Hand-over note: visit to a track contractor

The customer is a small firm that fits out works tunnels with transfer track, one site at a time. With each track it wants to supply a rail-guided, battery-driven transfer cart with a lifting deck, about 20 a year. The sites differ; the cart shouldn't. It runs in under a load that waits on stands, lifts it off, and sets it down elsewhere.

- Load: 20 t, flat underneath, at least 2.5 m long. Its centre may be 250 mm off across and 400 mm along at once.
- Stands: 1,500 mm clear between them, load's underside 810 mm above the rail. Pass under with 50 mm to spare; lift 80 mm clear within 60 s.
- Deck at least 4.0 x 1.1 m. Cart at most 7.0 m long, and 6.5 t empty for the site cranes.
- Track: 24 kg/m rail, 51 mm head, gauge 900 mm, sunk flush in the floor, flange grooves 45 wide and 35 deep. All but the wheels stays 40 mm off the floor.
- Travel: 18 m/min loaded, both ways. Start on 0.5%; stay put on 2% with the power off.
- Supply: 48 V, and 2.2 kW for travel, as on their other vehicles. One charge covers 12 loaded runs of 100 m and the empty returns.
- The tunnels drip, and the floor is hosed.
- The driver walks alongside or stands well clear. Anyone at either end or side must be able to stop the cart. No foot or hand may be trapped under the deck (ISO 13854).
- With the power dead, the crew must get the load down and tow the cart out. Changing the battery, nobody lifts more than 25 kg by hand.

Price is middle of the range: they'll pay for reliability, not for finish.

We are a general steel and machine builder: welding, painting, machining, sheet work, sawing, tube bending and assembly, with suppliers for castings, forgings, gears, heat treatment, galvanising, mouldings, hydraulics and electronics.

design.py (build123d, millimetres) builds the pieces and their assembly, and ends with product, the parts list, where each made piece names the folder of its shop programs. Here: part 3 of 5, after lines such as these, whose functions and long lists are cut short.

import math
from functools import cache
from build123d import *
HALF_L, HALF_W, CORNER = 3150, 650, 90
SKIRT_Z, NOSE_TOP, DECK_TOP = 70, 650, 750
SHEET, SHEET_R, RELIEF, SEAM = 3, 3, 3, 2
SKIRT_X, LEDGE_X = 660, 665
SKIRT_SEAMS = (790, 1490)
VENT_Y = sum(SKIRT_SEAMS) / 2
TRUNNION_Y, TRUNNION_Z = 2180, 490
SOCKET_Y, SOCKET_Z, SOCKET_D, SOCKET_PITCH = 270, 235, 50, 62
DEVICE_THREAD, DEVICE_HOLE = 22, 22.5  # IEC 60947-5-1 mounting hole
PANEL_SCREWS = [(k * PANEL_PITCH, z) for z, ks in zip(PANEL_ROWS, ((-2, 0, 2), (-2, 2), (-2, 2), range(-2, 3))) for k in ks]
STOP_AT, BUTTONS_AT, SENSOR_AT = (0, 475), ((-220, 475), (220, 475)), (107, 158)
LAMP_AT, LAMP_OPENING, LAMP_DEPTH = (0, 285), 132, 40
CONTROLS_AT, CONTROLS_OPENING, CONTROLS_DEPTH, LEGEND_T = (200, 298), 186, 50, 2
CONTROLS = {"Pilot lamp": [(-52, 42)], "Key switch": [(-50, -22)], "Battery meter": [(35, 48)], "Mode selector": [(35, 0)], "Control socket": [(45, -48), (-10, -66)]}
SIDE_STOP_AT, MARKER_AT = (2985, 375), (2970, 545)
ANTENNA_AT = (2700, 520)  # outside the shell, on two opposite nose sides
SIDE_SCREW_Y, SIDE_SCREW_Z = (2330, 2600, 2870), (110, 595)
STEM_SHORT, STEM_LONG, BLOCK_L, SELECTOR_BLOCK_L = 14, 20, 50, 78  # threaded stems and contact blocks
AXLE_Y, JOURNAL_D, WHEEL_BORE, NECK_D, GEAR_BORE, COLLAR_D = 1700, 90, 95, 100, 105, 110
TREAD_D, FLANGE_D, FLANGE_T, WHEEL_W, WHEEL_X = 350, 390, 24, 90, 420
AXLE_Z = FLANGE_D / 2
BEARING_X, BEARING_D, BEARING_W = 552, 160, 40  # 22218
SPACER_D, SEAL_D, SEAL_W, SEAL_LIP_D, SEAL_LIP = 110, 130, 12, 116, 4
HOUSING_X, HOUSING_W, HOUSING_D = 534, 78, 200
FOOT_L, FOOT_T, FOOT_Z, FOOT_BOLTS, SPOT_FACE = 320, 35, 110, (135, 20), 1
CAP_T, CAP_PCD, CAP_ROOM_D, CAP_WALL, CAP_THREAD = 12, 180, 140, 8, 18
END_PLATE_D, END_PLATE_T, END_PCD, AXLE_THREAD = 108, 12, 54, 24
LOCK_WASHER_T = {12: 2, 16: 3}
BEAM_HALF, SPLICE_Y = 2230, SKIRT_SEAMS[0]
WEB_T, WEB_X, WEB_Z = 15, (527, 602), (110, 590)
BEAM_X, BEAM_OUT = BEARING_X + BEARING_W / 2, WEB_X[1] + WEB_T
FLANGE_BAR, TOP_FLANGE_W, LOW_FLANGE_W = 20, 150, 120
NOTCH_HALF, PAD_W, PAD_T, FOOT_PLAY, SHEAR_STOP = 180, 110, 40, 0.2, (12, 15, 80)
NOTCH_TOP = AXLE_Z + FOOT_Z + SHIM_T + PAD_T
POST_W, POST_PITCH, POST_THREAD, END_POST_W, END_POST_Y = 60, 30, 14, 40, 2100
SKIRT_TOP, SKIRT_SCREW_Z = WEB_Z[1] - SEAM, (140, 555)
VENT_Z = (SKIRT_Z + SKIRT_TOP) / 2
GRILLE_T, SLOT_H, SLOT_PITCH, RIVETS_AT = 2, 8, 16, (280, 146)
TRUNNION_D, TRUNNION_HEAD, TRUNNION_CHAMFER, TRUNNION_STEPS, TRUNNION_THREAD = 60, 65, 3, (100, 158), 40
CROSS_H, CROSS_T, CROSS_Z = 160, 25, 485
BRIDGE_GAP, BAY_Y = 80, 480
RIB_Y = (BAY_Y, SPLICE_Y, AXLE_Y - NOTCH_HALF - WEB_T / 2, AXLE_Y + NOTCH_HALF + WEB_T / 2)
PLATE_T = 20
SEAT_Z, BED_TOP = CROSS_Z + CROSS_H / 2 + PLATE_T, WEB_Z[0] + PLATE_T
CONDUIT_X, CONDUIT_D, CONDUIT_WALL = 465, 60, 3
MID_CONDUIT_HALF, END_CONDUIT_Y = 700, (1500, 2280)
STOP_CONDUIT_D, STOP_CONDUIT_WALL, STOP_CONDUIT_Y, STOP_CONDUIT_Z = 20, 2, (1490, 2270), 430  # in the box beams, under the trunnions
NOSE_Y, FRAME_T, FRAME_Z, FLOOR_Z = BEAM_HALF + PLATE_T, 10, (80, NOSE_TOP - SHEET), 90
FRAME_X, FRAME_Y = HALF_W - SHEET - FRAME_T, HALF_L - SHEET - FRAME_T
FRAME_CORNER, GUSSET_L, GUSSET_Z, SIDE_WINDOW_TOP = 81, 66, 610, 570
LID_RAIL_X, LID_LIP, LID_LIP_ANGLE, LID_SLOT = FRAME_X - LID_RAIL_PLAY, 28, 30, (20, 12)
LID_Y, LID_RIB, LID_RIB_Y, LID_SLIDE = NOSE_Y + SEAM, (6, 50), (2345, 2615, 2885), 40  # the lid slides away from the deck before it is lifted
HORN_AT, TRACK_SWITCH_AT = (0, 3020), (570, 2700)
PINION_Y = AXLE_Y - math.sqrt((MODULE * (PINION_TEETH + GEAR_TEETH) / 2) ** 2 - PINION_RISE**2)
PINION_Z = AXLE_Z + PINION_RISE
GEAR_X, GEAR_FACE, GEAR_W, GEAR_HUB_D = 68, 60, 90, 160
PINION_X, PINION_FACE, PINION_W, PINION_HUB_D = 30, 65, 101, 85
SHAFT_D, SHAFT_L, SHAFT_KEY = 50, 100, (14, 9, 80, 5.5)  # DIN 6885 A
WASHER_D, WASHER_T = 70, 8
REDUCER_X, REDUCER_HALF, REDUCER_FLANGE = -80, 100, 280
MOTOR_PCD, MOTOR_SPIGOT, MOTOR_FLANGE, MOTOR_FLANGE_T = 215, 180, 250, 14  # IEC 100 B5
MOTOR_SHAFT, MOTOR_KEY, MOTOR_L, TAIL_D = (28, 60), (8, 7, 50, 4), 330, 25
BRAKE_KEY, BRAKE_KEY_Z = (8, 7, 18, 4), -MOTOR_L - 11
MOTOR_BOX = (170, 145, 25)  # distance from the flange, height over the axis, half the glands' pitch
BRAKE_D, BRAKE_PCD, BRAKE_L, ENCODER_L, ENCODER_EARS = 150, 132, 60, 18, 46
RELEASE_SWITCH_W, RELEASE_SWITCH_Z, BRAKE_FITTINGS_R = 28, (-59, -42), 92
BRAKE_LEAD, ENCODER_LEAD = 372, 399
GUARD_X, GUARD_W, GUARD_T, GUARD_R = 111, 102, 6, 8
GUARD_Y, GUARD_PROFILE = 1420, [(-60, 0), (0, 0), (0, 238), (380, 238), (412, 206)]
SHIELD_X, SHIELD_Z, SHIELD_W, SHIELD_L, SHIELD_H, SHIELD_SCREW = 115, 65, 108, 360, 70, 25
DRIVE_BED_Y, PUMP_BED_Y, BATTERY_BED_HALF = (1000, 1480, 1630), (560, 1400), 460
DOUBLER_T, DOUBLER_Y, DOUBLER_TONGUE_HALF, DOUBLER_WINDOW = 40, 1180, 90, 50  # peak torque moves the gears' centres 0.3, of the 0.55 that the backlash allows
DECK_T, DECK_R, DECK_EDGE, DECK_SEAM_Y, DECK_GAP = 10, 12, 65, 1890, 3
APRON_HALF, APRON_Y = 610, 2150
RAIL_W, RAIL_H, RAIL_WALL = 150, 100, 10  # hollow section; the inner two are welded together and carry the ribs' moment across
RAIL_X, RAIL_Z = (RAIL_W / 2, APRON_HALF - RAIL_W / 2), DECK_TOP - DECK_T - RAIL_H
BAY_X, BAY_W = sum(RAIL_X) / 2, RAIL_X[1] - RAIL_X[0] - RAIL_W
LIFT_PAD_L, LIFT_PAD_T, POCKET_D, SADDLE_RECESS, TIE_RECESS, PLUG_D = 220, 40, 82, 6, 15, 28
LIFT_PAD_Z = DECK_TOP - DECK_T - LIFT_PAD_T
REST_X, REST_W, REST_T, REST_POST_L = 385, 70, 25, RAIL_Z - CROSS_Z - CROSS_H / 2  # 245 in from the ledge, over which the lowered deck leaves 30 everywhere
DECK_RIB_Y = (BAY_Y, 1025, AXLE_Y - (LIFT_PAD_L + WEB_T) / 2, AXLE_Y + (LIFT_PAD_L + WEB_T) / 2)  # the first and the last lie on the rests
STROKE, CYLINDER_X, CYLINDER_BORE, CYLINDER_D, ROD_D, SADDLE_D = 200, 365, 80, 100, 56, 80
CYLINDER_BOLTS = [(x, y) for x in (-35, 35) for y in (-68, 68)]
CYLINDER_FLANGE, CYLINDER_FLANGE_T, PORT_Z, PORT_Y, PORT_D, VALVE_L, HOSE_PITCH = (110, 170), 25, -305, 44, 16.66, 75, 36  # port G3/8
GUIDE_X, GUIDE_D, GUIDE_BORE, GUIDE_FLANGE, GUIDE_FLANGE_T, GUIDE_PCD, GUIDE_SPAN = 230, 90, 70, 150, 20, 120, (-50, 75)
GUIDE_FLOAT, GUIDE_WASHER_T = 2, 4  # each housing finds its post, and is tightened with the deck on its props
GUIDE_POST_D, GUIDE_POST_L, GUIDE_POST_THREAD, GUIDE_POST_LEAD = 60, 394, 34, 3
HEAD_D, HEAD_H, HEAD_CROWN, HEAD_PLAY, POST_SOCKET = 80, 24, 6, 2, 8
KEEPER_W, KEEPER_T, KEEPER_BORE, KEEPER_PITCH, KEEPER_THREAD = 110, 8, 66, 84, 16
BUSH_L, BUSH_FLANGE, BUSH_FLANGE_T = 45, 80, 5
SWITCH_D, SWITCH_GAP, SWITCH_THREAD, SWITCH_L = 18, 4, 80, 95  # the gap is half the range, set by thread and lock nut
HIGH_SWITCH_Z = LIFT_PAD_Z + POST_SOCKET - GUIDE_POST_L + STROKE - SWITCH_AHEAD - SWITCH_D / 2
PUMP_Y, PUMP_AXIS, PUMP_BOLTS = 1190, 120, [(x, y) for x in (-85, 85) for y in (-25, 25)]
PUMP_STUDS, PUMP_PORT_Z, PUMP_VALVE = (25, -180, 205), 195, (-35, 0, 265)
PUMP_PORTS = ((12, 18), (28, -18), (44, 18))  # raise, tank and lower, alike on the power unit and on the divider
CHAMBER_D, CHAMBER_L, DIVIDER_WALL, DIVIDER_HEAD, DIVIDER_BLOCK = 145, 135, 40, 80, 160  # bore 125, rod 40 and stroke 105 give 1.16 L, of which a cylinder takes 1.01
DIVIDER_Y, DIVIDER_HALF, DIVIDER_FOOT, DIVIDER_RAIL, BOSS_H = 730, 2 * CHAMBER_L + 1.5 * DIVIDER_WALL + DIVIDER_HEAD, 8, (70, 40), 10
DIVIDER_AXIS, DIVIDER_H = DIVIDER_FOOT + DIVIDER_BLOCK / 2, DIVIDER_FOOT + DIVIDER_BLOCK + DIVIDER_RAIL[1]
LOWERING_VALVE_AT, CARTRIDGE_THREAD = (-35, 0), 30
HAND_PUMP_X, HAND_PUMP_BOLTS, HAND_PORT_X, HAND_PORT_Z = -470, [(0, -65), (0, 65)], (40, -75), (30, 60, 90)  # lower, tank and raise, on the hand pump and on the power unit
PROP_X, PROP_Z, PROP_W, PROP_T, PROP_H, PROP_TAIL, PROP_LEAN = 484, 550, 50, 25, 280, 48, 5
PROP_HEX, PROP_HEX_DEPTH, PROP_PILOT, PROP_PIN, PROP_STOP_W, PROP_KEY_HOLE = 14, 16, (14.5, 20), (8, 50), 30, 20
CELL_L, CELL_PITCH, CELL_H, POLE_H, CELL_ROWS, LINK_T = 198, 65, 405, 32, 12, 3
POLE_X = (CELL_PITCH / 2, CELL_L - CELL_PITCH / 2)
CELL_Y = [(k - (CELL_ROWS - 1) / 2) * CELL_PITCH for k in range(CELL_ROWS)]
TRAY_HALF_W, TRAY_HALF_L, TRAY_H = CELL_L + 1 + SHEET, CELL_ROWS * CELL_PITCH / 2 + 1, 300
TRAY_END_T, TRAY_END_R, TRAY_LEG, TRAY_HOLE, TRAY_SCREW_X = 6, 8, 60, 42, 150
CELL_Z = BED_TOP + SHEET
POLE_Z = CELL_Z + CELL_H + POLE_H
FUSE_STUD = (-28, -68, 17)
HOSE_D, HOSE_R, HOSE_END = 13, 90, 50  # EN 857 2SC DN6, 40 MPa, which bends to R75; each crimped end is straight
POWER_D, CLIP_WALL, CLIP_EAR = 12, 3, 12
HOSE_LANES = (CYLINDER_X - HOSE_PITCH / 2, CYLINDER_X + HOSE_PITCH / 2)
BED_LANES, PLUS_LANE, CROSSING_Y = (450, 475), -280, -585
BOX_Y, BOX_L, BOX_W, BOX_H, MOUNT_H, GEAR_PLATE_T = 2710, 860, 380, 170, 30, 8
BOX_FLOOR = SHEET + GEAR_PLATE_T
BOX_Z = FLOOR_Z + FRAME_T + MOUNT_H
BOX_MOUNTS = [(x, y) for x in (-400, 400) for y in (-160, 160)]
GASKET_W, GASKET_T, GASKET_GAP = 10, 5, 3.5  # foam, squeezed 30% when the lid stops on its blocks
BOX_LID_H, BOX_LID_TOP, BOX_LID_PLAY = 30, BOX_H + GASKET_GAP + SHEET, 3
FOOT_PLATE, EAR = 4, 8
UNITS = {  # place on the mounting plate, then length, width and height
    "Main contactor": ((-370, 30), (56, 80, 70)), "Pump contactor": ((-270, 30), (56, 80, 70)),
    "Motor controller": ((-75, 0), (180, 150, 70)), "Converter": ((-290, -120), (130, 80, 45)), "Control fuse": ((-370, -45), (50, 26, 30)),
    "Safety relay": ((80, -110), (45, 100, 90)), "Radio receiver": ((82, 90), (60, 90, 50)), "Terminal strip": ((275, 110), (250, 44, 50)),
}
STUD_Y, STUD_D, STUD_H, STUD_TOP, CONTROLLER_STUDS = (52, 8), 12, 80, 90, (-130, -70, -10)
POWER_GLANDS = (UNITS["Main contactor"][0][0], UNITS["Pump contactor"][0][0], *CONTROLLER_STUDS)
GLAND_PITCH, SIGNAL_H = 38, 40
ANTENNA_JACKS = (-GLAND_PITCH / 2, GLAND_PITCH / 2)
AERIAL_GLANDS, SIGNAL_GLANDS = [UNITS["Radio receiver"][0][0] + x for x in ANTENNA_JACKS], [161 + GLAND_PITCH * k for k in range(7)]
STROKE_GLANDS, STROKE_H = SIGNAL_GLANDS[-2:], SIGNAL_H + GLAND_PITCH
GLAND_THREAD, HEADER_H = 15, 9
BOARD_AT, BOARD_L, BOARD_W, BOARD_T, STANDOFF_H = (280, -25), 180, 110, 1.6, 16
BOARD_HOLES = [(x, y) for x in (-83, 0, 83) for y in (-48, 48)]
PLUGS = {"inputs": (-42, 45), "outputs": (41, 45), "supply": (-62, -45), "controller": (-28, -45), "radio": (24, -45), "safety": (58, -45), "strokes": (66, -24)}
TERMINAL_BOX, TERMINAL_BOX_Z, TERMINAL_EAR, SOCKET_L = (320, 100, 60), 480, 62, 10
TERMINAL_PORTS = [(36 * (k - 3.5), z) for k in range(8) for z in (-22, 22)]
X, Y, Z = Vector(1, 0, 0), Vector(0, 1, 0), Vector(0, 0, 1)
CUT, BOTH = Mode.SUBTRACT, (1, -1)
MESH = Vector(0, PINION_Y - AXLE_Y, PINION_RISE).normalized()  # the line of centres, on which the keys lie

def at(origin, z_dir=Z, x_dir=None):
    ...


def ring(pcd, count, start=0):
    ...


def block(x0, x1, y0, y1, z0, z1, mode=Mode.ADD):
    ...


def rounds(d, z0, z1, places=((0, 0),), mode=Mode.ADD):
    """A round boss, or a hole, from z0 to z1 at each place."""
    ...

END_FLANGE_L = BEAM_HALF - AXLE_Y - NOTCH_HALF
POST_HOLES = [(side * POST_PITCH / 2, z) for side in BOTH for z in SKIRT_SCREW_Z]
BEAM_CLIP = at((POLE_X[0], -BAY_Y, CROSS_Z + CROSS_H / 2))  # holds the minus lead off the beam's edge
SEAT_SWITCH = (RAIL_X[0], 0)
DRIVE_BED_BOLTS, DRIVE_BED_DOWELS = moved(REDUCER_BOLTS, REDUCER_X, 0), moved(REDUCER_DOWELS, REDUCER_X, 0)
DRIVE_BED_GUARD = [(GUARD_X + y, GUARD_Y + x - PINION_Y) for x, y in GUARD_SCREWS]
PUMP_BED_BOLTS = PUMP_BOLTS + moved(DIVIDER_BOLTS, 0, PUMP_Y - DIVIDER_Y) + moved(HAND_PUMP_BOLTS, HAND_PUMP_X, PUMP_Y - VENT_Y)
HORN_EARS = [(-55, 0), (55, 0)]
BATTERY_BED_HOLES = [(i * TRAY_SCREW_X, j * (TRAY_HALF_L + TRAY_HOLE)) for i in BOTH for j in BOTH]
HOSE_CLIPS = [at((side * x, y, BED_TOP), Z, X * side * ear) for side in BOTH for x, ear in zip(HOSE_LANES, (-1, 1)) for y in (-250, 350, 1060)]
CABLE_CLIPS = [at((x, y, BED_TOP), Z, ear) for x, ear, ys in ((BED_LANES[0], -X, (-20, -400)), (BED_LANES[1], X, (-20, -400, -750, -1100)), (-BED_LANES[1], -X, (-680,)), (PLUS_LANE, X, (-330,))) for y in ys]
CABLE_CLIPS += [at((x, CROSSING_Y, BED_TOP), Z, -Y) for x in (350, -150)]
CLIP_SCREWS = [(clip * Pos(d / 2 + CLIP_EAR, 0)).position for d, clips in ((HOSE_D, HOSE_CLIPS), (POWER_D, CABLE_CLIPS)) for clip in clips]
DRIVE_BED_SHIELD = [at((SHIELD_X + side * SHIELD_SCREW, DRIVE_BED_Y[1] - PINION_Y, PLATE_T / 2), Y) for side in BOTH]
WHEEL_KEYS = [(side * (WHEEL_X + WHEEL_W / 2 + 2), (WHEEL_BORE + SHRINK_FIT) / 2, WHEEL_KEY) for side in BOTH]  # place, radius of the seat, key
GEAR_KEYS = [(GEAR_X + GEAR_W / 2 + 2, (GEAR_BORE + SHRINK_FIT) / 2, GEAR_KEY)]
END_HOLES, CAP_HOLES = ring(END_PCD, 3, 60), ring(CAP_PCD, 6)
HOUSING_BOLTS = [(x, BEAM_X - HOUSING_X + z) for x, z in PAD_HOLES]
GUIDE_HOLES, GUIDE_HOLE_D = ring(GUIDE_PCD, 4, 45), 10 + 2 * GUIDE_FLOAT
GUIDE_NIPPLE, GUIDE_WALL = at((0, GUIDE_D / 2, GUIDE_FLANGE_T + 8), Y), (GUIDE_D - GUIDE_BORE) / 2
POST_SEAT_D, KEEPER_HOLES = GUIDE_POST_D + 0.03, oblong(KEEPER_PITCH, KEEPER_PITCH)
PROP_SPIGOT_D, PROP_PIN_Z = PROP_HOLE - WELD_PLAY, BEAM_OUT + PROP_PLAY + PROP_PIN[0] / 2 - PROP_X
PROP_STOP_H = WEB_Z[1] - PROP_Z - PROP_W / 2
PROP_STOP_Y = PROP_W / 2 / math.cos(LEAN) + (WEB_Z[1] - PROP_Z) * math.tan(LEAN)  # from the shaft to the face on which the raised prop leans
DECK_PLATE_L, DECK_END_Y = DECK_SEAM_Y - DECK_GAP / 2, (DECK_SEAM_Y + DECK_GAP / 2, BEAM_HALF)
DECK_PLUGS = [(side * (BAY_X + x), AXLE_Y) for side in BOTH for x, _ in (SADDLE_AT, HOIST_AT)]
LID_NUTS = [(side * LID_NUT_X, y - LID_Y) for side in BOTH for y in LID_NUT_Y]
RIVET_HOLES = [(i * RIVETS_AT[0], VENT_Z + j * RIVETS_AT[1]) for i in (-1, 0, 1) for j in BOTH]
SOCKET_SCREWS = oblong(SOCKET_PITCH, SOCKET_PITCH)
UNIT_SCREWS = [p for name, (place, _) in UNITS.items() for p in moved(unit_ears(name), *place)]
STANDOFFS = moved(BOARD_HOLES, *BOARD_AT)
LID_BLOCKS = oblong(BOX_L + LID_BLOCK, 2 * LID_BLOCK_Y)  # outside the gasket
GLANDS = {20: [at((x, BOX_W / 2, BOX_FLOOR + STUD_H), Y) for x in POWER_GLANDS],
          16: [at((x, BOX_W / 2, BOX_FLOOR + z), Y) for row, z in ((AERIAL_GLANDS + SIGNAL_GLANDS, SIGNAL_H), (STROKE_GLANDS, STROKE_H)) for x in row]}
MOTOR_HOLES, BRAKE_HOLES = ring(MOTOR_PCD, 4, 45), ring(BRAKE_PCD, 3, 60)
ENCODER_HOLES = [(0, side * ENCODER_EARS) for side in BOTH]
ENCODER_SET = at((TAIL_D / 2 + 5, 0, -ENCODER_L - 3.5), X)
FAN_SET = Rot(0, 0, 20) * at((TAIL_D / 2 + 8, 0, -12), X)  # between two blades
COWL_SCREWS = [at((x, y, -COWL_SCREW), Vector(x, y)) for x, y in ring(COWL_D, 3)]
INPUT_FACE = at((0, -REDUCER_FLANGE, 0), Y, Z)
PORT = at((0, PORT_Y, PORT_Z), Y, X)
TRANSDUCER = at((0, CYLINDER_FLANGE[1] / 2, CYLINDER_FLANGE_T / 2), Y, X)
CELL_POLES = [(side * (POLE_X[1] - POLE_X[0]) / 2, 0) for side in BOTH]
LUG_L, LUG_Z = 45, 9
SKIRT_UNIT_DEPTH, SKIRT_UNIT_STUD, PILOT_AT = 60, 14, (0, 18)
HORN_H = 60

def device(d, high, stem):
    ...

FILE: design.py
@cache
def make_marker_lamp():
    with BuildPart() as p:
        with BuildSketch():
            RectangleRounded(30, 76, 10)
        extrude(amount=18)
        fillet(p.edges().group_by(Axis.Z)[-1], 5)
        rounds(DEVICE_THREAD, -STEM_LONG, 0)
    return p.part


@cache
def make_obstacle_sensor():
    with BuildPart() as p:
        device(30, 12, STEM_LONG)
        rounds(20, 10, 12, mode=CUT)
    return p.part


@cache
def make_pilot_lamp():
    with BuildPart() as p:
        device(42, 18, STEM_LONG)
        fillet(p.edges().sort_by(Axis.Z)[-1], 10)
    return p.part


@cache
def make_key_switch():
    with BuildPart() as p:
        device(32, 12, STEM_SHORT)
        with Locations(Rot(0, 0, 50)):
            block(-24, 24, -2, 2, 12, 36)  # key
    return p.part


@cache
def make_mode_selector():
    with BuildPart() as p:
        device(32, 10, STEM_SHORT)
        block(-22, 22, -5, 5, 10, 26)
    return p.part


@cache
def make_battery_meter():
    with BuildPart() as p:
        block(-30, 30, -15, 15, 0, 10)
        block(-25, 25, -10, 10, 9, 10, CUT)
        rounds(DEVICE_THREAD, -STEM_LONG, 0)
    return p.part


@cache
def make_control_socket():
    with BuildPart() as p:
        with BuildSketch():
            RectangleRounded(48, 26, 5)
        extrude(amount=16)
        rounds(DEVICE_THREAD, -STEM_LONG, 0)
    return p.part


@cache
def make_antenna():
    with BuildPart() as p:
        device(60, 14, STEM_LONG)
        fillet(p.edges().sort_by(Axis.Z)[-1], 8)
    return p.part


@cache
def make_track_switch():
    """Faces the floor, and opens over the magnet that is sunk beside the rail at its own end of the track."""
    with BuildPart() as p:
        device(44, 14, STEM_LONG)
        chamfer(p.edges().sort_by(Axis.Z)[-1], 2)
    return p.part


# ---------------------------------------------------------------- Places
TWICE = (Rot(0, 0, 0), Rot(0, 0, 180))  # the right side or the front end, then its twin


def twice(*places):
    return [turn * place for turn in TWICE for place in places]


def upright(x, thick, station):
    """Four plates that stand lengthwise, each with its own x toward its end of the cart."""
    return twice(at((x, station, 0), X, Y), at((x + thick, -station, 0), -X, -Y))


def outward(x, points):
    """Places that face out of both sides, at (station, z) toward both ends."""
    return twice(*(at((x, end * y, z), X, Y) for y, z in points for end in BOTH))


def on(parents, points, z=0):
    return [parent * Pos(x, y, z) for parent in parents for x, y in points]


def shifted(parents, z):
    return on(parents, [(0, 0)], z)


def on_axles(x):
    return [at((side * x, end * AXLE_Y, AXLE_Z), X * side, MESH) for end in BOTH for side in BOTH]


def key_on(shaft, radius, z, key):
    return shaft * at((radius - key[3], 0, z), X, Z)


FLIP = Rot(180, 0, 0)
DRIVE_AXLE, IDLE_AXLE = (at((0, end * AXLE_Y, AXLE_Z), X, MESH) for end in BOTH)
HOUSINGS = outward(HOUSING_X, [(AXLE_Y, AXLE_Z)])
CAPS = shifted(HOUSINGS, HOUSING_W)
REDUCER = Pos(REDUCER_X, PINION_Y, PINION_Z)
OUTPUT, MOTOR = REDUCER * at((0, 0, 0), X, MESH), REDUCER * INPUT_FACE
PINION_END = OUTPUT * Pos(0, 0, PINION_X + PINION_W - REDUCER_X)
BRAKE = MOTOR * Pos(0, 0, -MOTOR_L)
ENCODER = BRAKE * Pos(0, 0, -BRAKE_L)
DRIVE_BED, PUMP_BED = Pos(0, PINION_Y, WEB_Z[0]), Pos(0, -PUMP_Y, WEB_Z[0])
SEATS = twice(Pos(0, -AXLE_Y, SEAT_Z))
CYLINDERS, GUIDES = (on(SEATS, [(x, 0), (-x, 0)]) for x in (CYLINDER_X, GUIDE_X))
POST_HEADS = shifted(GUIDES, LIFT_PAD_Z - SEAT_Z)
BEARING_PADS = twice(*(at((BEAM_X, end * AXLE_Y, NOTCH_TOP), -Z, Y) for end in BOTH))
TRUNNIONS = outward(BEAM_OUT - TRUNNION_STEPS[0], [(TRUNNION_Y, TRUNNION_Z)])
PROPS, PROP_SHAFTS = on(upright(PROP_X, PROP_T, VENT_Y), [(0, PROP_Z)]), outward(PROP_X, [(VENT_Y, PROP_Z)])
DECK_PLATES = twice(at((0, 0, DECK_TOP), -Z, X))
POWER_UNIT, DIVIDER, HAND_PUMP = Pos(0, -PUMP_Y, BED_TOP), Pos(0, -DIVIDER_Y, BED_TOP), Pos(HAND_PUMP_X, -VENT_Y, BED_TOP)
LOW_SWITCHES = twice(at((SEAT_SWITCH[0], -AXLE_Y, RAIL_Z - SWITCH_GAP), -Z))
HIGH_SWITCHES = twice(at((GUIDE_X, GUIDE_POST_D / 2 + SWITCH_GAP - AXLE_Y, HIGH_SWITCH_Z), Y))
FAN = ENCODER * Pos(0, 0, -ENCODER_L - 8)
CELLS = [Pos(side * CELL_L / 2, y, CELL_Z) * Rot(0, 0, 180 * k) for side in BOTH for k, y in enumerate(CELL_Y)]
MINUS_LUG, FUSE = (Pos(side * POLE_X[0], CELL_Y[0], POLE_Z) for side in BOTH)
BOX = Pos(0, -BOX_Y, BOX_Z)
BOARD, BOX_LID = BOX * Pos(*BOARD_AT, BOX_FLOOR + STANDOFF_H), BOX * Pos(0, 0, BOX_LID_TOP) * FLIP
TERMINAL_BOXES = twice(at((0, -NOSE_Y, TERMINAL_BOX_Z), -Y, X))
HORN = TWICE[1] * Pos(HORN_AT[0], -HORN_AT[1], FLOOR_Z + FRAME_T)
ANTENNAS = twice(at((-HALF_W, -ANTENNA_AT[0], ANTENNA_AT[1]), -X))
TRACK_SWITCHES = twice(at((TRACK_SWITCH_AT[0], -TRACK_SWITCH_AT[1], FLOOR_Z), -Z))
PANELS = twice(at((0, -HALF_L, 0), -Y, X))
LAMPS = on(PANELS, [LAMP_AT], -SHEET - LAMP_DEPTH)
CONTROL_FLOOR = PANELS[0] * Pos(*CONTROLS_AT, -SHEET - CONTROLS_DEPTH)
CONTROL_PLACES = {name: on([CONTROL_FLOOR], points, LEGEND_T) for name, points in CONTROLS.items()}
STOPS, BUTTONS = on(PANELS, [STOP_AT]) + outward(HALF_W, [SIDE_STOP_AT]), on(PANELS, BUTTONS_AT)
SKIRT_STOPS = outward(SKIRT_X, [(VENT_Y, VENT_Z)])
SKIRT_BLOCKS = shifted(SKIRT_STOPS, -SHEET - GRILLE_T)  # in the beams' middle air ways
SENSORS, MARKERS = on(PANELS, [SENSOR_AT]), outward(HALF_W, [MARKER_AT])
SKIRT_UNITS = twice(at((SKIRT_X, SOCKET_Y, SOCKET_Z), X, Y))
VENT_SKIRTS = outward(SKIRT_X - SHEET, [(VENT_Y, 0)])
BLOCKS = shifted(STOPS + BUTTONS, -SHEET) + shifted(CONTROL_PLACES["Key switch"], -SHEET - LEGEND_T)
SELECTOR_BLOCK = CONTROL_PLACES["Mode selector"][0] * Pos(0, 0, -SHEET - LEGEND_T)
NUTTED_CONTROLS = CONTROL_PLACES["Pilot lamp"] + CONTROL_PLACES["Battery meter"] + CONTROL_PLACES["Control socket"]

NUTTED = LAMPS + SENSORS + MARKERS
LIDS = twice(at((0, -LID_Y, NOSE_TOP), -Z, X))
POST_STATIONS = (0, *(end * y for y in SKIRT_SEAMS for end in BOTH))

PLACES = {
    "Mid web": twice(*(at((x, 0, 0), X, Y) for x in WEB_X)),
    "End web": [p for x in WEB_X for p in upright(x, WEB_T, AXLE_Y)],
    "Top flange": twice(at((LEDGE_X - TOP_FLANGE_W / 2, 0, WEB_Z[1]), Z, Y)),
    "Mid flange": twice(at((BEAM_X, 0, WEB_Z[0] - FLANGE_BAR), Z, Y)),
    "End flange": twice(*(at((BEAM_X, end * (BEAM_HALF - END_FLANGE_L / 2), WEB_Z[0] - FLANGE_BAR), Z, Y) for end in BOTH)),
    "Beam rib": twice(*(at((BEAM_X, end * y + WEB_T / 2, 0), -Y, X) for y in RIB_Y for end in BOTH)),
    "Bearing pad": BEARING_PADS,
    "Shear stop": [p * Rot(0, 0, 90) for p in on(BEARING_PADS, [(end * (FOOT_L / 2 + FOOT_PLAY + SHEAR_STOP[0] / 2), 0) for end in BOTH], PAD_T)],
    "Foot shim": shifted(BEARING_PADS, PAD_T),
    "Skirt post": twice(*(at((BEAM_OUT, y, 0), X, Y) for y in POST_STATIONS)),
    "End post": outward(BEAM_OUT, [(END_POST_Y, 0)]),
    "Rest pad": twice(*(Pos(REST_X, end * DECK_RIB_Y[-1], SEAT_Z) for end in BOTH)),
    "Rest post": twice(*(Pos(REST_X, end * DECK_RIB_Y[0], RAIL_Z - REST_POST_L) for end in BOTH)),
    "Trunnion": TRUNNIONS,
    "Trunnion plug": shifted(TRUNNIONS, TRUNNION_STEPS[1]),
    "Prop": PROPS,
    "Prop shaft": PROP_SHAFTS,
    "Prop pin": [shaft * at((0, 0, PROP_PIN_Z), X) for shaft in PROP_SHAFTS],
    "Prop stop": twice(*(Pos((PROP_X + WEB_X[0]) / 2, end * (VENT_Y + PROP_STOP_Y + PROP_STOP_W / 2), WEB_Z[1] - PROP_STOP_H) for end in BOTH)),
    "Cross beam": twice(at((0, BRIDGE_GAP - AXLE_Y, CROSS_Z), Y, Z), at((0, -BRIDGE_GAP - AXLE_Y, CROSS_Z), -Y, Z), at((0, CROSS_T / 2 - BAY_Y, CROSS_Z), -Y, Z)),
    "Seat plate": shifted(SEATS, -PLATE_T),
    "Bulkhead": twice(at((0, -BEAM_HALF, 0), -Y, X)),
    "Drive bed": [DRIVE_BED],
    "Bed doubler": shifted([DRIVE_BED], -DOUBLER_T),
    "Pump bed": [PUMP_BED],
    "Battery bed": [Pos(0, 0, WEB_Z[0])],
    "Mid conduit": twice(at((CONDUIT_X, -MID_CONDUIT_HALF, CROSS_Z), Y)),
    "End conduit": twice(*(at((side * CONDUIT_X, -END_CONDUIT_Y[0], CROSS_Z), -Y) for side in BOTH)),
    "Stop conduit": twice(*(at((BEAM_X, end * STOP_CONDUIT_Y[0], STOP_CONDUIT_Z), Y * end) for end in BOTH)),
    "Conduit bush": twice(*(at((side * CONDUIT_X, -y, CROSS_Z), Y * way) for y, way in ((MID_CONDUIT_HALF, -1), *zip(END_CONDUIT_Y, BOTH)) for side in BOTH)),
    "Web bush": twice(at((WEB_X[0], SOCKET_Y, SOCKET_Z), -X), at((BEAM_OUT, SOCKET_Y, SOCKET_Z), X)),
    "Stop bush": twice(*(at((BEAM_X, end * y, STOP_CONDUIT_Z), Y * (end * way)) for y, way in zip(STOP_CONDUIT_Y, (-1, 1)) for end in BOTH)),
    "Nose floor": twice(Pos(0, -NOSE_Y, FLOOR_Z)),
    "Side frame": upright(FRAME_X, FRAME_T, NOSE_Y),
    "End frame": twice(at((0, -FRAME_Y, 0), -Y, X)),
    "Nose gusset": twice(at((FRAME_X, -FRAME_Y, GUSSET_Z), Z, Y), at((-FRAME_X, -FRAME_Y, GUSSET_Z), Z, X)),
    "Drive axle": [DRIVE_AXLE],
    "Idle axle": [IDLE_AXLE],
    "Wheel": on_axles(WHEEL_X),
    "Wheel key": [key_on(shaft, radius, z, key) for shaft in (DRIVE_AXLE, IDLE_AXLE) for z, radius, key in WHEEL_KEYS],
    "Gear key": [key_on(DRIVE_AXLE, radius, z, key) for z, radius, key in GEAR_KEYS],
    "Axle gear": shifted([DRIVE_AXLE], GEAR_X),
    "Axle spacer": on_axles(WHEEL_X + WHEEL_W),
    "Bearing inner": on_axles(BEARING_X),
    "Bearing outer": on_axles(BEARING_X),
    "Axle end plate": on_axles(BEARING_X + BEARING_W),
    "Axle lock washer": on(on_axles(BEARING_X + BEARING_W), END_HOLES, END_PLATE_T),
    "Axle bolt": on(on_axles(BEARING_X + BEARING_W), END_HOLES, END_PLATE_T + LOCK_WASHER_T[12]),
    "Bearing housing": HOUSINGS,
    "Lip seal": shifted(HOUSINGS, SEAL_LIP),
    "Bearing cap": CAPS,
    "Cap screw": on(CAPS, CAP_HOLES, CAP_T),
    "Grease nipple": shifted(CAPS, CAP_T),
    "Housing bolt": [housing * at((x, FOOT_Z - FOOT_T + SPOT_FACE, z), -Y) for housing in HOUSINGS for x, z in HOUSING_BOLTS],
    "Reducer case": [REDUCER],
    "Reducer output": [OUTPUT],
    "Reducer input": [MOTOR],
    "Reducer bolt": [DRIVE_BED * Pos(*p) * FLIP for p in DRIVE_BED_BOLTS],
    "Reducer dowel": on([DRIVE_BED], DRIVE_BED_DOWELS),
    "Pinion key": [key_on(OUTPUT, SHAFT_D / 2, PINION_X + SHAFT_L / 2 - REDUCER_X, SHAFT_KEY)],
    "Pinion": [PINION_END * FLIP],
    "Pinion washer": [PINION_END],
    "Pinion lock washer": shifted([PINION_END], WASHER_T),
    "Pinion bolt": shifted([PINION_END], WASHER_T + LOCK_WASHER_T[16]),
    "Motor stator": [MOTOR],
    "Motor rotor": [MOTOR],
    "Motor key": [key_on(MOTOR, MOTOR_SHAFT[0] / 2, MOTOR_SHAFT[1] / 2 + 2, MOTOR_KEY)],
    "Motor bolt": [p * FLIP for p in on([MOTOR], MOTOR_HOLES, -MOTOR_FLANGE_T)],
    "Brake key": [key_on(MOTOR, TAIL_D / 2, BRAKE_KEY_Z, BRAKE_KEY)],
    "Brake hub": [BRAKE],
    "Brake disc": [BRAKE],
    "Brake plate": [BRAKE],
    "Brake magnet": [BRAKE],
    "Brake lever": [BRAKE],
    "Release switch": [BRAKE],
    "Brake screw": [p * FLIP for p in on([ENCODER], BRAKE_HOLES)],
    "Encoder body": [ENCODER],
    "Encoder ring": [ENCODER],
    "Encoder set screw": [ENCODER * ENCODER_SET],
    "Encoder screw": [p * FLIP for p in on([ENCODER], ENCODER_HOLES, -3)],
    "Motor fan": [FAN],
    "Fan set screw": [FAN * FAN_SET],
    "Fan cowl": [MOTOR],
    "Cowl screw": [MOTOR * p for p in COWL_SCREWS],
    "Gear guard": [at((GUARD_X, GUARD_Y, BED_TOP), Z, Y)],
    "Guard cheek": [at((GUARD_X + GUARD_W / 2, GUARD_Y, BED_TOP), X, Y)],
    "Gear shield": [Pos(SHIELD_X, DRIVE_BED_Y[1] + SHIELD_L / 2, SHIELD_Z)],
    "Shield back": [at((SHIELD_X, DRIVE_BED_Y[1] + SHIELD_L + SHEET, 0), -Y, X)],
    "Shield screw": shifted([DRIVE_BED * p for p in DRIVE_BED_SHIELD], SHEET),
    "Guard screw": on([DRIVE_BED], DRIVE_BED_GUARD, PLATE_T + GUARD_T),
    "Guide housing": GUIDES,
    "Guide bush": shifted(GUIDES, GUIDE_SPAN[0] - BUSH_FLANGE_T) + [p * FLIP for p in shifted(GUIDES, GUIDE_SPAN[1] + BUSH_FLANGE_T)],
    "Guide nipple": [guide * GUIDE_NIPPLE for guide in GUIDES],
    "Guide washer": on(GUIDES, GUIDE_HOLES, GUIDE_FLANGE_T),
    "Guide screw": on(GUIDES, GUIDE_HOLES, GUIDE_FLANGE_T + GUIDE_WASHER_T),
    "Cylinder barrel": CYLINDERS,
    "Cylinder rod": CYLINDERS,
    "Cylinder bolt": on(CYLINDERS, CYLINDER_BOLTS, CYLINDER_FLANGE_T),
    "Load valve": [cylinder * PORT for cylinder in CYLINDERS],
    "Power unit": [POWER_UNIT],
    "Flow divider": [DIVIDER],
    "Lowering valve": on([DIVIDER], [LOWERING_VALVE_AT], DIVIDER_H),
    "Hand pump": [HAND_PUMP],
    "Pump screw": on([PUMP_BED], PUMP_BED_BOLTS, PLATE_T + 8),
    "Stroke switch": LOW_SWITCHES + HIGH_SWITCHES,
    "Switch nut": shifted(LOW_SWITCHES, RAIL_Z - SWITCH_GAP - SEAT_Z + PLATE_T) + shifted(HIGH_SWITCHES, BRIDGE_GAP + CROSS_T - GUIDE_POST_D / 2 - SWITCH_GAP),
    "Hose clip": HOSE_CLIPS,
    "Cable clip": [*CABLE_CLIPS, BEAM_CLIP],
    "Clip screw": [Pos(p + Z * FOOT_PLATE) for p in CLIP_SCREWS] + on([BEAM_CLIP], [(POWER_D / 2 + CLIP_EAR, 0)], FOOT_PLATE),
    "Deck plate": DECK_PLATES,
    "Deck end plate": twice(at((0, -DECK_END_Y[0], DECK_TOP), -Z, X)),
    "Deck nosing": twice(at((0, -BEAM_HALF, DECK_TOP - DECK_EDGE), -Y, X)),
    "Deck apron": twice(at((0, -APRON_Y, RAIL_Z), -Y, X)),
    "Deck rail": twice(*(at((x, 0, RAIL_Z + RAIL_H / 2), Y, X) for x in RAIL_X[::-1])),
    "Deck rib": twice(*(at((BAY_X, y + WEB_T / 2, RAIL_Z), -Y, X) for y in (0, *(end * y for y in DECK_RIB_Y for end in BOTH)))),
    "Lift pad": twice(*(at((side * BAY_X, -AXLE_Y, DECK_TOP - DECK_T), -Z, X * side) for side in BOTH)),
    "Guide post": shifted(POST_HEADS, POST_SOCKET),
    "Post stud": shifted(POST_HEADS, HEAD_H),
    "Post head": POST_HEADS,
    "Post keeper": shifted(POST_HEADS, -KEEPER_T),
    "Keeper screw": [p * FLIP for p in on(POST_HEADS, KEEPER_HOLES, -KEEPER_T)],
    "Tie screw": shifted(CYLINDERS, LIFT_PAD_Z + LIFT_PAD_T - TIE_RECESS - SEAT_Z),
    "Deck plug": on(DECK_PLATES, DECK_PLUGS),
    "Battery tray": [Pos(0, 0, BED_TOP)],
    "Tray end": twice(at((0, -TRAY_HALF_L, BED_TOP), -Y, Z)),
    "Tray screw": [Pos(*p, BED_TOP + TRAY_END_T) for p in BATTERY_BED_HOLES],
    "Cell": CELLS,
    "Cell link": [at((side * POLE_X[1 - k % 2], y + CELL_PITCH / 2, POLE_Z), Z, Y) for side in BOTH for k, y in enumerate(CELL_Y[:-1])] + [Pos(0, CELL_Y[-1], POLE_Z)],
    "Cable lug": [MINUS_LUG],
    "Pole bolt": on(CELLS, CELL_POLES, CELL_H + POLE_H + LINK_T),
    "Main fuse": [FUSE],
    "Horn": [HORN],
    "Terminal box": TERMINAL_BOXES,
    "Unit screw": on([HORN], HORN_EARS, FOOT_PLATE) + on(TERMINAL_BOXES, [(0, side * TERMINAL_EAR) for side in BOTH], FOOT_PLATE),
    "Antenna": ANTENNAS,
    "Antenna nut": [p * FLIP for p in shifted(ANTENNAS, -SHEET)],
    "Track switch": TRACK_SWITCHES,
    "Track switch nut": [p * FLIP for p in shifted(TRACK_SWITCHES, -FRAME_T)],
    "Rubber mount": on([BOX], BOX_MOUNTS, -MOUNT_H),
    "Mount screw": on([BOX], BOX_MOUNTS, BOX_FLOOR),
    "Electrical box": [BOX],
    "Lid block": on([BOX], LID_BLOCKS, BOX_H + GASKET_GAP),
    "Mounting plate": shifted([BOX], SHEET),
    "Box lid": [BOX_LID],
    "Box gasket": shifted([BOX_LID], SHEET),
    "Box lid screw": on([BOX], LID_BLOCKS, BOX_LID_TOP),
    **{name: [BOX * Pos(*place, BOX_FLOOR)] for name, (place, _) in UNITS.items()},
    "Gear screw": on([BOX], UNIT_SCREWS, BOX_FLOOR + FOOT_PLATE),
    "Standoff": on([BOX], STANDOFFS, BOX_FLOOR),
    "Control board": [BOARD],
    "Board screw": on([BOARD], BOARD_HOLES, BOARD_T),
    "Power gland": [BOX * p for p in GLANDS[20]],
    "Power gland nut": [BOX * p * Pos(0, 0, -SHEET) * FLIP for p in GLANDS[20]],
    "Signal gland": [BOX * p for p in GLANDS[16]],
    "Signal gland nut": [BOX * p * Pos(0, 0, -SHEET) * FLIP for p in GLANDS[16]],
    "Nose lid": LIDS,
    "Lid nut": on(LIDS, LID_NUTS, SHEET),
    "Lid plug": [p * FLIP for p in on(LIDS, LID_NUTS, SHEET)],
    "Lid rail": twice(*(at((LID_RAIL_X, end * SIDE_SCREW_Y[1], FRAME_Z[1]), -X, -Z) for end in BOTH)),
    "Lid rib": twice(*(at((0, -y, NOSE_TOP - SHEET), -Z, X) for y in LID_RIB_Y)),
    "Front panel": shifted(PANELS[:1], -SHEET),
    "Rear panel": shifted(PANELS[1:], -SHEET),
    "Lamp pocket": shifted(LAMPS, -SHEET),
    "Control pocket": shifted([CONTROL_FLOOR], -SHEET),
    "Control plate": [CONTROL_FLOOR],
    "Nose side": twice(at((HALF_W, -BEAM_HALF, 0), -X, -Y)),
    "Mirrored nose side": twice(at((-HALF_W, -BEAM_HALF, 0), X, -Y)),
    "Wheel skirt": twice(at((HALF_W, -BEAM_HALF, 0), -X, -Y)),
    "Mirrored wheel skirt": twice(at((-HALF_W, -BEAM_HALF, 0), X, -Y)),
    "Vent skirt": VENT_SKIRTS,
    "Vent grille": shifted(VENT_SKIRTS, -GRILLE_T),
    "Grille rivet": on(VENT_SKIRTS, RIVET_HOLES, SHEET),
    "Centre skirt": twice(at((SKIRT_X - SHEET, 0, 0), X, Y)),
    "Cover screw": on(PANELS, PANEL_SCREWS) + outward(HALF_W, [(y, SIDE_SCREW_Z[0]) for y in SIDE_SCREW_Y] + [(END_POST_Y, z) for z in SKIRT_SCREW_Z])
    + on(twice(*(at((SKIRT_X, y, 0), X, Y) for y in POST_STATIONS)), POST_HOLES),
    "Lid screw": outward(HALF_W, [(y, SIDE_SCREW_Z[1]) for y in SIDE_SCREW_Y]),
    "Charging socket": SKIRT_UNITS[:1],
    "Isolator": SKIRT_UNITS[1:],
    "Socket screw": on(SKIRT_UNITS, SOCKET_SCREWS, 3),
    "Socket nut": [p * FLIP for p in on(SKIRT_UNITS, SOCKET_SCREWS, -SHEET)],
    "Stop collar": STOPS + SKIRT_STOPS,
    "Stop button": STOPS + SKIRT_STOPS,
    "Button bezel": BUTTONS,
    "Button ring": BUTTONS,
    "Button cap": BUTTONS,
    "Warning lamp": LAMPS,
    "Marker lamp": MARKERS,
    "Obstacle sensor": SENSORS,
    **CONTROL_PLACES,
    "Contact block": BLOCKS + SKIRT_BLOCKS,
    "Selector block": [SELECTOR_BLOCK],
    "Panel nut": [p * FLIP for p in shifted(NUTTED, -SHEET) + shifted(NUTTED_CONTROLS, -SHEET - LEGEND_T)],
}


def named(piece, where=lambda p: True):
    """The copies of a piece whose origins pass the test."""
    return [f"{piece}-{k}" for k, place in enumerate(PLACES[piece], 1) if where(place.position)]


def put(copies, way, travel):
    return {"put": named(copies) if isinstance(copies, str) and copies in PLACES else [copies] if isinstance(copies, str) else copies, "from": tuple(Vector(way)), "travel": travel}


def put_along(piece, travel=80, where=lambda p: True, sense=1):
    """Steps that bring each copy in along its own z, one step for each direction."""
    ways = {}
    for name, place in zip(named(piece), PLACES[piece]):
        if where(place.position):
            ways.setdefault(tuple(round(sense * v, 4) + 0 for v in Plane(place).z_dir), []).append(name)
    return [put(names, way, travel) for way, names in ways.items()]


def put_unit(pieces, travel, where=lambda p: True):
    """Steps for bought units that are drawn as several pieces."""
    return [put([f"{piece}-{k}" for piece in pieces], Plane(place).z_dir, travel) for k, place in enumerate(PLACES[pieces[0]], 1) if where(place.position)]


def group(name, *steps):
    return {"group": name, "steps": list(steps)}


def near(place, reach):
    return lambda p: (p - place.position).length < reach


# ---------------------------------------------------------------- Cables and hoses
def run(d, finish, *corners, radius=None):
    """A cable along straight lines between the corners, with bends of 3.5 diameters unless a radius is given."""
    points, radius = [Vector(c) for c in corners], radius or 3.5 * d
    ways = [(b - a).normalized() for a, b in zip(points, points[1:])]
    through = [(points[0], ways[0])]
    for corner, before, after in zip(points[1:], ways, ways[1:]):
        if (half := math.radians(before.get_angle(after)) / 2) > 0.005:
            tangent, middle = radius * math.tan(half), corner + (after - before).normalized() * radius * (1 / math.cos(half) - 1)
            through += [(corner - before * tangent, before), *[(middle, (before + after).normalized())] * (half > 0.3), (corner + after * tangent, after)]
    through.append((points[-1], ways[-1]))
    return {"d": d, "finish": finish, "through": [["frame", [round(v, 2) for v in p], [round(v, 4) for v in w]] for p, w in through]}


def spot(place, x=0, y=0, z=0):
    return (place * Pos(x, y, z)).position


def level(point, x=None, y=None, z=None):
    """The point, moved to another x, y or z."""
    return Vector(*(old if new is None else new for old, new in zip(point, (x, y, z))))


def arch(d, finish, a, b, z, radius=None):
    return run(d, finish, a, level(a, z=z), level(b, z=z), b, radius=radius)


def in_box(x, y, z):
    return spot(BOX, x, y, BOX_FLOOR + z)


def unit_top(name, dx=0, dy=0):
    (x, y), (_, _, height) = UNITS[name]
    return in_box(x + dx, y + dy, height)


def plug(name):
    return spot(BOARD, *PLUGS[name], BOARD_T + HEADER_H)


def lane(side, k, y):
    """Place k of six in the conduits of one side: power on the left, signals on the right. Thin leads lie half-way between two."""
    dx, dz = ring(32, 1, 60 * k)[0]
    return Vector(side * CONDUIT_X + dx, y, CROSS_Z + dz)


def to_box(side, k, y, end):
    """From y along a conduit into the front nose, and through a gland to its terminal."""
    return lane(side, k, y), lane(side, k, -END_CONDUIT_Y[1] - 60), level(end, y=-END_CONDUIT_Y[1] - 140), end


def power(k, y):
    return to_box(-1, k, y, in_box(POWER_GLANDS[k], STUD_Y[0] + STUD_D / 2, STUD_H))


def strip(k):
    (_, y), (_, width, _) = UNITS["Terminal strip"]
    return in_box(SIGNAL_GLANDS[k], y + width / 2, SIGNAL_H)


def signal(k, start, y):
    """Up from a device, across to the signal conduit, and on to the terminal strip."""
    return run(8, GREY, *start, level(lane(1, k, y), x=start[-1].X), *to_box(1, k, y, strip(k + 1)))


def terminal(end, k):
    return spot(TERMINAL_BOXES[end > 0], *TERMINAL_PORTS[k], TERMINAL_BOX[2] + SOCKET_L)


def to_rear(side, k, y, port):
    """From y along a conduit into the rear nose, and round to a socket of its terminal box."""
    socket, turn = terminal(1, port), END_CONDUIT_Y[1] + 120
    return lane(side, k, y), lane(side, k, turn), level(socket, y=turn), socket


def leads(end):
    """A lead from each panel device of one nose to its own socket on that nose's terminal box."""
    tails = [(place, -BLOCK_L) for place in BLOCKS] + [(place, -STEM_LONG) for place in NUTTED + NUTTED_CONTROLS + TRACK_SWITCHES] + [(SELECTOR_BLOCK, -SELECTOR_BLOCK_L), (HORN * FLIP, -HORN_H)]
    tails = sorted(((spot(place, z=z), -Plane(place).z_dir) for place, z in tails if place.position.Y * end > 0), key=lambda t: (-end * round(t[0].X), t[0].Z))
    spare, cables = (len(TERMINAL_PORTS) - len(tails)) // 2, []
    for k, (tail, way) in enumerate(tails, spare):
        socket = terminal(end, k)
        out = level(tail, y=end * (HALF_L - 170)) if abs(way.Y) > 0.5 else level(tail, z=BOX_Z + BOX_H + 90) if way.Z > 0.5 else tail + way * 90
        rise = [level(out, y=end * (HALF_L - 200), z=BOX_Z + BOX_H + 90)] * (out.Z < BOX_Z + BOX_H + 30)
        cables.append(run(6, GREY, tail, out, *rise, socket + Y * end * 110, socket))
    return cables


RED, BLACK, GREY, ORANGE = "red rubber", "black rubber", "grey plastic", "orange rubber"

def power_cables():
    """The leads of isolator and charging socket end in right-angle lugs, and their loops let the skirt come 150 away to be wired."""
    minus, plus = spot(MINUS_LUG, 0, -LUG_L, LUG_Z), spot(FUSE, *FUSE_STUD)
    charge, isolator = ([spot(unit, side * SKIRT_UNIT_STUD, 0, -SKIRT_UNIT_DEPTH) for side in BOTH] for unit in SKIRT_UNITS)
    pump_minus, pump_plus = (spot(POWER_UNIT, side * PUMP_STUDS[0], *PUMP_STUDS[1:]) for side in BOTH)
    minus_side, plus_side, minus_back = pump_minus + Vector(STUD_D / 2, 0, -10), pump_plus + Vector(-STUD_D / 2, 0, -10), pump_minus + Vector(0, STUD_D / 2, -8)
    motor = [spot(MOTOR, MOTOR_BOX[1], -62, side * MOTOR_BOX[2] - MOTOR_BOX[0]) for side in BOTH]
    bus = [in_box(x, STUD_Y[1], STUD_H) for x in POWER_GLANDS[:3]]
    (inner, outer), low, clipped = BED_LANES, BED_TOP + CLIP_WALL + POWER_D / 2, spot(BEAM_CLIP, z=CLIP_WALL + POWER_D / 2)
    switched = isolator[0] - Z * POWER_D  # the second lug on the stud that the isolator cuts off
    loop = lambda stud, x, lane_x: (stud, level(stud, x=x), level(stud, x=x, y=150), (lane_x, 60, low))
    return [
        run(POWER_D, RED, plus, level(plus, x=PLUS_LANE), level(plus, x=PLUS_LANE, z=low), (PLUS_LANE, -90, low), (PLUS_LANE, -90, 300), level(isolator[1], x=-400), isolator[1]),
        run(POWER_D, RED, isolator[0], level(isolator[0], x=-outer), (-outer, -400, 370), (-outer, -510, 370), (-outer, -610, low), (-outer, -760, low), *power(0, -1000)),
        run(POWER_D, RED, plus_side, level(plus_side, x=-200), *power(1, pump_plus.Y)),
        run(POWER_D, BLACK, minus, minus - Y * 15, clipped + Y * 25, clipped - Y * 120, level(pump_minus, z=minus.Z) - Z * 60, pump_minus),
        run(POWER_D, BLACK, minus_side, minus_side + X * 90, level(minus_side + X * 90, y=pump_minus.Y + 40, z=lane(-1, 2, 0).Z), *power(2, pump_minus.Y + 40)),
        *(run(POWER_D, ORANGE, start, level(start, x=-260), *power(k, start.Y)) for k, start in zip((3, 4), motor)),
        *(run(POWER_D, RED, a + X * STUD_D / 2, b - X * STUD_D / 2) for a, b in zip(bus, bus[1:])),
        run(POWER_D, BLACK, *loop(charge[1], 340, outer), (outer, -1250, low), (280, -1250, low), level(minus_back, x=160, y=-1250), level(minus_back, y=-1250), minus_back),
        run(POWER_D, RED, *loop(charge[0], 310, inner), (inner, CROSSING_Y, low), (-inner + 15, CROSSING_Y, low), (-inner + 15, -470, 330), (-inner + 15, -380, 330), level(switched, x=-inner + 15), switched),
    ]


def signal_cables():
    brake, encoder = spot(MOTOR, BRAKE_FITTINGS_R, 0, -BRAKE_LEAD), spot(MOTOR, 36, 0, -ENCODER_LEAD)
    near_side, rim = RELEASE_SWITCH_W / 2, BRAKE_D / 2 + 9
    release = [spot(BRAKE, x, -y, sum(RELEASE_SWITCH_Z) / 2) for x, y in ((near_side, rim), (36, rim), (rim, 36), (rim, near_side))]
    valve, pilot = spot(POWER_UNIT, *PUMP_VALVE), spot(SKIRT_UNITS[0], *PILOT_AT, -SKIRT_UNIT_DEPTH)
    low, rear_low, high, rear_high = (spot(switch, z=SWITCH_L) for switch in PLACES["Stroke switch"])
    front, rear = (spot(box, side * (TERMINAL_BOX[0] / 2 + SOCKET_L), 0, TERMINAL_BOX[2] / 2) for box, side in zip(TERMINAL_BOXES, BOTH))
    aerials = [spot(antenna, z=-STEM_LONG) for antenna in ANTENNAS]
    jacks = [spot(PLACES["Radio receiver"][0], x, UNITS["Radio receiver"][1][1] / 2 + 8, SIGNAL_H) for x in ANTENNA_JACKS]
    bay, behind, under = PUMP_BED_Y[1], NOSE_Y + 140, CROSS_Z - CROSS_H / 2 - 12
    to_jack = lambda jack: (level(jack, y=-behind - 40, z=370), level(jack, y=-behind - 40), jack)
    return [
        run(8, GREY, front, front + X * 90, level(front + X * 90, z=300), level(strip(0), y=-behind), strip(0)),
        run(8, GREY, rear, rear + X * 90, level(rear + X * 90, y=behind), *to_box(1, 3, behind, strip(4))),
        run(4, GREY, *release), signal(0, [brake], brake.Y), signal(1, [encoder], encoder.Y), signal(2, [valve], valve.Y),
        signal(4, [low, level(low, z=under), level(low, y=-bay, z=under)], -bay),
        run(8, GREY, high, level(high, y=-bay - 40), *to_box(1, 5, -bay - 40, strip(6))),
        run(8, GREY, rear_low, level(rear_low, z=under), level(rear_low, y=bay, z=under), level(lane(-1, 5, bay), x=rear_low.X), *to_rear(-1, 5, bay, -2)),
        run(8, GREY, rear_high, level(rear_high, y=bay + 40), *to_rear(-1, 1, bay + 40, -1)),
        run(6, GREY, pilot, level(pilot, x=380), (380, 600, 330), (BED_LANES[0], 1250, 380), *to_rear(1, 5, bay, 0)),
        run(6, BLACK, aerials[0], aerials[0] + X * 70, level(aerials[0] + X * 70, z=370), *to_jack(jacks[0])),
        run(6, BLACK, aerials[1], level(aerials[1], x=CONDUIT_X), (CONDUIT_X, behind + 60, CROSS_Z), (CONDUIT_X, -behind - 20, CROSS_Z), (CONDUIT_X, -behind - 40, 370), *to_jack(jacks[1])),
    ]


def stroke_cables():
    """A lead from each cylinder's transducer: the front two to glands of their own, the rear two to the rear terminal box."""
    front_right, front_left, rear_left, rear_right = (spot(cylinder * TRANSDUCER, z=SOCKET_L) for cylinder in CYLINDERS)
    (strip_x, strip_y), cables = UNITS["Terminal strip"][0], []
    for socket, k, turn, x in zip((front_left, front_right), (2.5, 1.5), (-1430, -1400), STROKE_GLANDS):
        (dx, dz), top = ring(150, 1, 60 * k)[0], unit_top("Terminal strip", x - strip_x, 14)
        cables.append(run(6, GREY, socket, level(socket, y=turn), (CONDUIT_X + dx, turn, CROSS_Z + dz), *to_box(1, k, turn, in_box(x, strip_y + 14, STROKE_H)), top))
    for socket, side, k, port in ((rear_left, -1, 3, -3), (rear_right, 1, 1, 1)):
        cables.append(run(6, GREY, socket, level(socket, y=1430), *to_rear(side, k, 1430, port)))
    return cables


def skirt_stop_cables():
    """Each skirt's stop button is in series with the one at its corner, and a loop in the beam lets the skirt be stood aside."""
    (stop_y, stop_z), loop_y, loop_z, x, cables = SIDE_STOP_AT, VENT_Y - 240, VENT_Z + 46, 612, []
    way = [(BEAM_X, VENT_Y, VENT_Z), (BEAM_X, VENT_Y, loop_z), (BEAM_X, loop_y, loop_z), (BEAM_X, loop_y, STOP_CONDUIT_Z), (BEAM_X, STOP_CONDUIT_Y[1] + 60, STOP_CONDUIT_Z),
           (x, STOP_CONDUIT_Y[1] + 180, STOP_CONDUIT_Z), (x, stop_y - 125, STOP_CONDUIT_Z), (x, stop_y - 65, stop_z), (x, stop_y - 15, stop_z)]
    for block_place in SKIRT_BLOCKS:
        tail = spot(block_place, z=-BLOCK_L)
        side, end = math.copysign(1, tail.X), math.copysign(1, tail.Y)
        cables.append(run(6, GREY, tail, *((side * px, end * py, pz) for px, py, pz in way)))
    return cables


def box_wiring():
    low, high = BOX_Z + BOX_FLOOR + 119, BOX_Z + BOX_FLOOR + 139
    return [
        arch(5, RED, in_box(POWER_GLANDS[0], STUD_Y[0], STUD_TOP), unit_top("Control fuse", -18), high),
        arch(5, RED, unit_top("Control fuse", 18), unit_top("Converter", -50, 25), low),
        arch(5, BLACK, in_box(POWER_GLANDS[2], STUD_Y[0], STUD_TOP), unit_top("Converter", 50, 25), high),
        arch(6, GREY, unit_top("Converter", 50, -25), plug("supply"), high),
        arch(6, GREY, unit_top("Safety relay", 0, -38), unit_top("Main contactor", 20, -30), low),
        arch(6, GREY, unit_top("Terminal strip", -100), unit_top("Pump contactor", 20, -30), high),
        arch(6, GREY, unit_top("Terminal strip", -80), unit_top("Safety relay", 10, 38), low),
        arch(6, GREY, plug("safety"), unit_top("Safety relay", -10, 25), high),
        arch(6, GREY, plug("controller"), unit_top("Motor controller", 65, -20), low),
        arch(6, GREY, unit_top("Terminal strip", -60), unit_top("Motor controller", 65, 10), high),
        arch(6, GREY, plug("radio"), unit_top("Radio receiver"), low),
        arch(6, GREY, unit_top("Radio receiver", -12, -34), unit_top("Safety relay", -12, 42), low),  # both channels of the remote's stop
        arch(4, RED, unit_top("Control fuse", 18, -8), unit_top("Terminal strip", 90), high + 10),  # 48 V for the battery meter
        arch(4, BLACK, unit_top("Converter", 58, 32), unit_top("Terminal strip", 110), high + 10),
        arch(8, GREY, plug("inputs"), unit_top("Terminal strip", -20), low),
        arch(8, GREY, plug("outputs"), unit_top("Terminal strip", 60), low),
        arch(6, GREY, plug("strokes"), unit_top("Terminal strip", 75, -12), low),
    ]


def hoses():
    """Three from the power unit to the divider, three from the hand pump, and two to each cylinder."""
    hose, top, straight = lambda *corners: run(HOSE_D, BLACK, *corners, radius=HOSE_R), DIVIDER_H + BOSS_H, HOSE_END + 25
    lines = [arch(HOSE_D, BLACK, spot(POWER_UNIT, *port, PUMP_PORT_Z), spot(DIVIDER, *port, top), BED_TOP + top + HOSE_END + HOSE_R, HOSE_R) for port in PUMP_PORTS]
    for z in HAND_PORT_Z:
        start, end = spot(HAND_PUMP, HAND_PORT_X[0], 0, z), spot(POWER_UNIT, HAND_PORT_X[1], 0, z)
        lines.append(hose(start, start + X * straight, end - X * straight, end))
    for valve in PLACES["Load valve"]:
        side, end = math.copysign(1, valve.position.X), math.copysign(1, valve.position.Y)
        for x in HOSE_LANES:
            port, outlet = level(spot(valve, z=VALVE_L), x=side * x), spot(DIVIDER, side * x, end * (DIVIDER_BLOCK / 2 + BOSS_H), DIVIDER_AXIS)
            way = [*((port.X, y, BED_TOP + CLIP_WALL + HOSE_D / 2) for y in (-320, 1120)), level(port, y=1400)] if end > 0 else [level(port, y=-1040)]
            lines.append(hose(outlet, outlet + Y * end * straight, *way, port))
    return lines


# ---------------------------------------------------------------- Order of assembly
def beam_steps(side):
    """A box beam is welded upside down on its top flange."""
    mine, out = lambda p: p.X * side > 0, X * side
    inner, outer = lambda p: 0 < p.X * side < BEAM_X, lambda p: p.X * side > BEAM_X
    return group(f"beam {side}", {"put": named("Top flange", mine)},
                 put(named("Mid web", inner), -Z, 100), put(named("End web", inner), -Z, 100), put(named("Beam rib", mine), out, 200),
                 put(named("Mid web", outer), out, 200), put(named("End web", outer), out, 200),
                 put(named("Bearing pad", mine), -Z, 300), put(named("Mid flange", mine) + named("End flange", mine), -Z, 100),
                 put(named("Skirt post", mine) + named("End post", mine), out, 100), put(named("Trunnion", mine), out, 200), put(named("Prop stop", mine), -out, 100))


def chassis_steps():
    steps = [beam_steps(1), beam_steps(-1), {"put": ["@beam 1"]},
             put(named("Cross beam") + ["Drive bed-1", "Pump bed-1", "Battery bed-1"], -X, 100), put("@beam -1", -X, 100),
             put("Bed doubler", -Z, 100), put("Seat plate", Z, 100), put("Rest pad", Z, 50), put("Rest post", Z, 300), put("Mid conduit", Y, 3000)]
    for end in BOTH:
        here = lambda p: p.Y * end > 0
        steps += [put(named(piece, here), Y * end, travel) for piece, travel in (("End conduit", 800), ("Bulkhead", 100), ("Stop conduit", 800), ("Nose floor", 100), ("Side frame", 1000), ("End frame", 100))]
    return [*steps, put("Nose gusset", Z, 100), put("Shear stop", -Z, 300), *put_along("Conduit bush", 40), *put_along("Web bush", 40), *put_along("Stop bush", 40)]


def wheelset_steps(name, end, middle):
    here = lambda p: p.Y * end > 0
    steps = [*middle, *put_along("Wheel key", 40, here), *put_along("Wheel", 200, here), *put_along("Axle spacer", 100, here)]
    for side in BOTH:
        mine, out = lambda p: here(p) and p.X * side > 0, X * side
        steps += [group(f"housing {side} {end}", {"put": named("Bearing housing", mine)}, put(named("Lip seal", mine), out, 100)),
                  put(f"@housing {side} {end}", out, 100), put(named("Bearing inner", mine) + named("Bearing outer", mine), out, 100)]
    for piece in ("Axle end plate", "Axle lock washer", "Axle bolt", "Bearing cap", "Cap screw", "Grease nipple"):
        steps += put_along(piece, 60, here)
    return [group(name, *steps, put(named("Foot shim", here), Z, 50)), put(f"@{name}", -Z, 400), *put_along("Housing bolt", 250, here)]
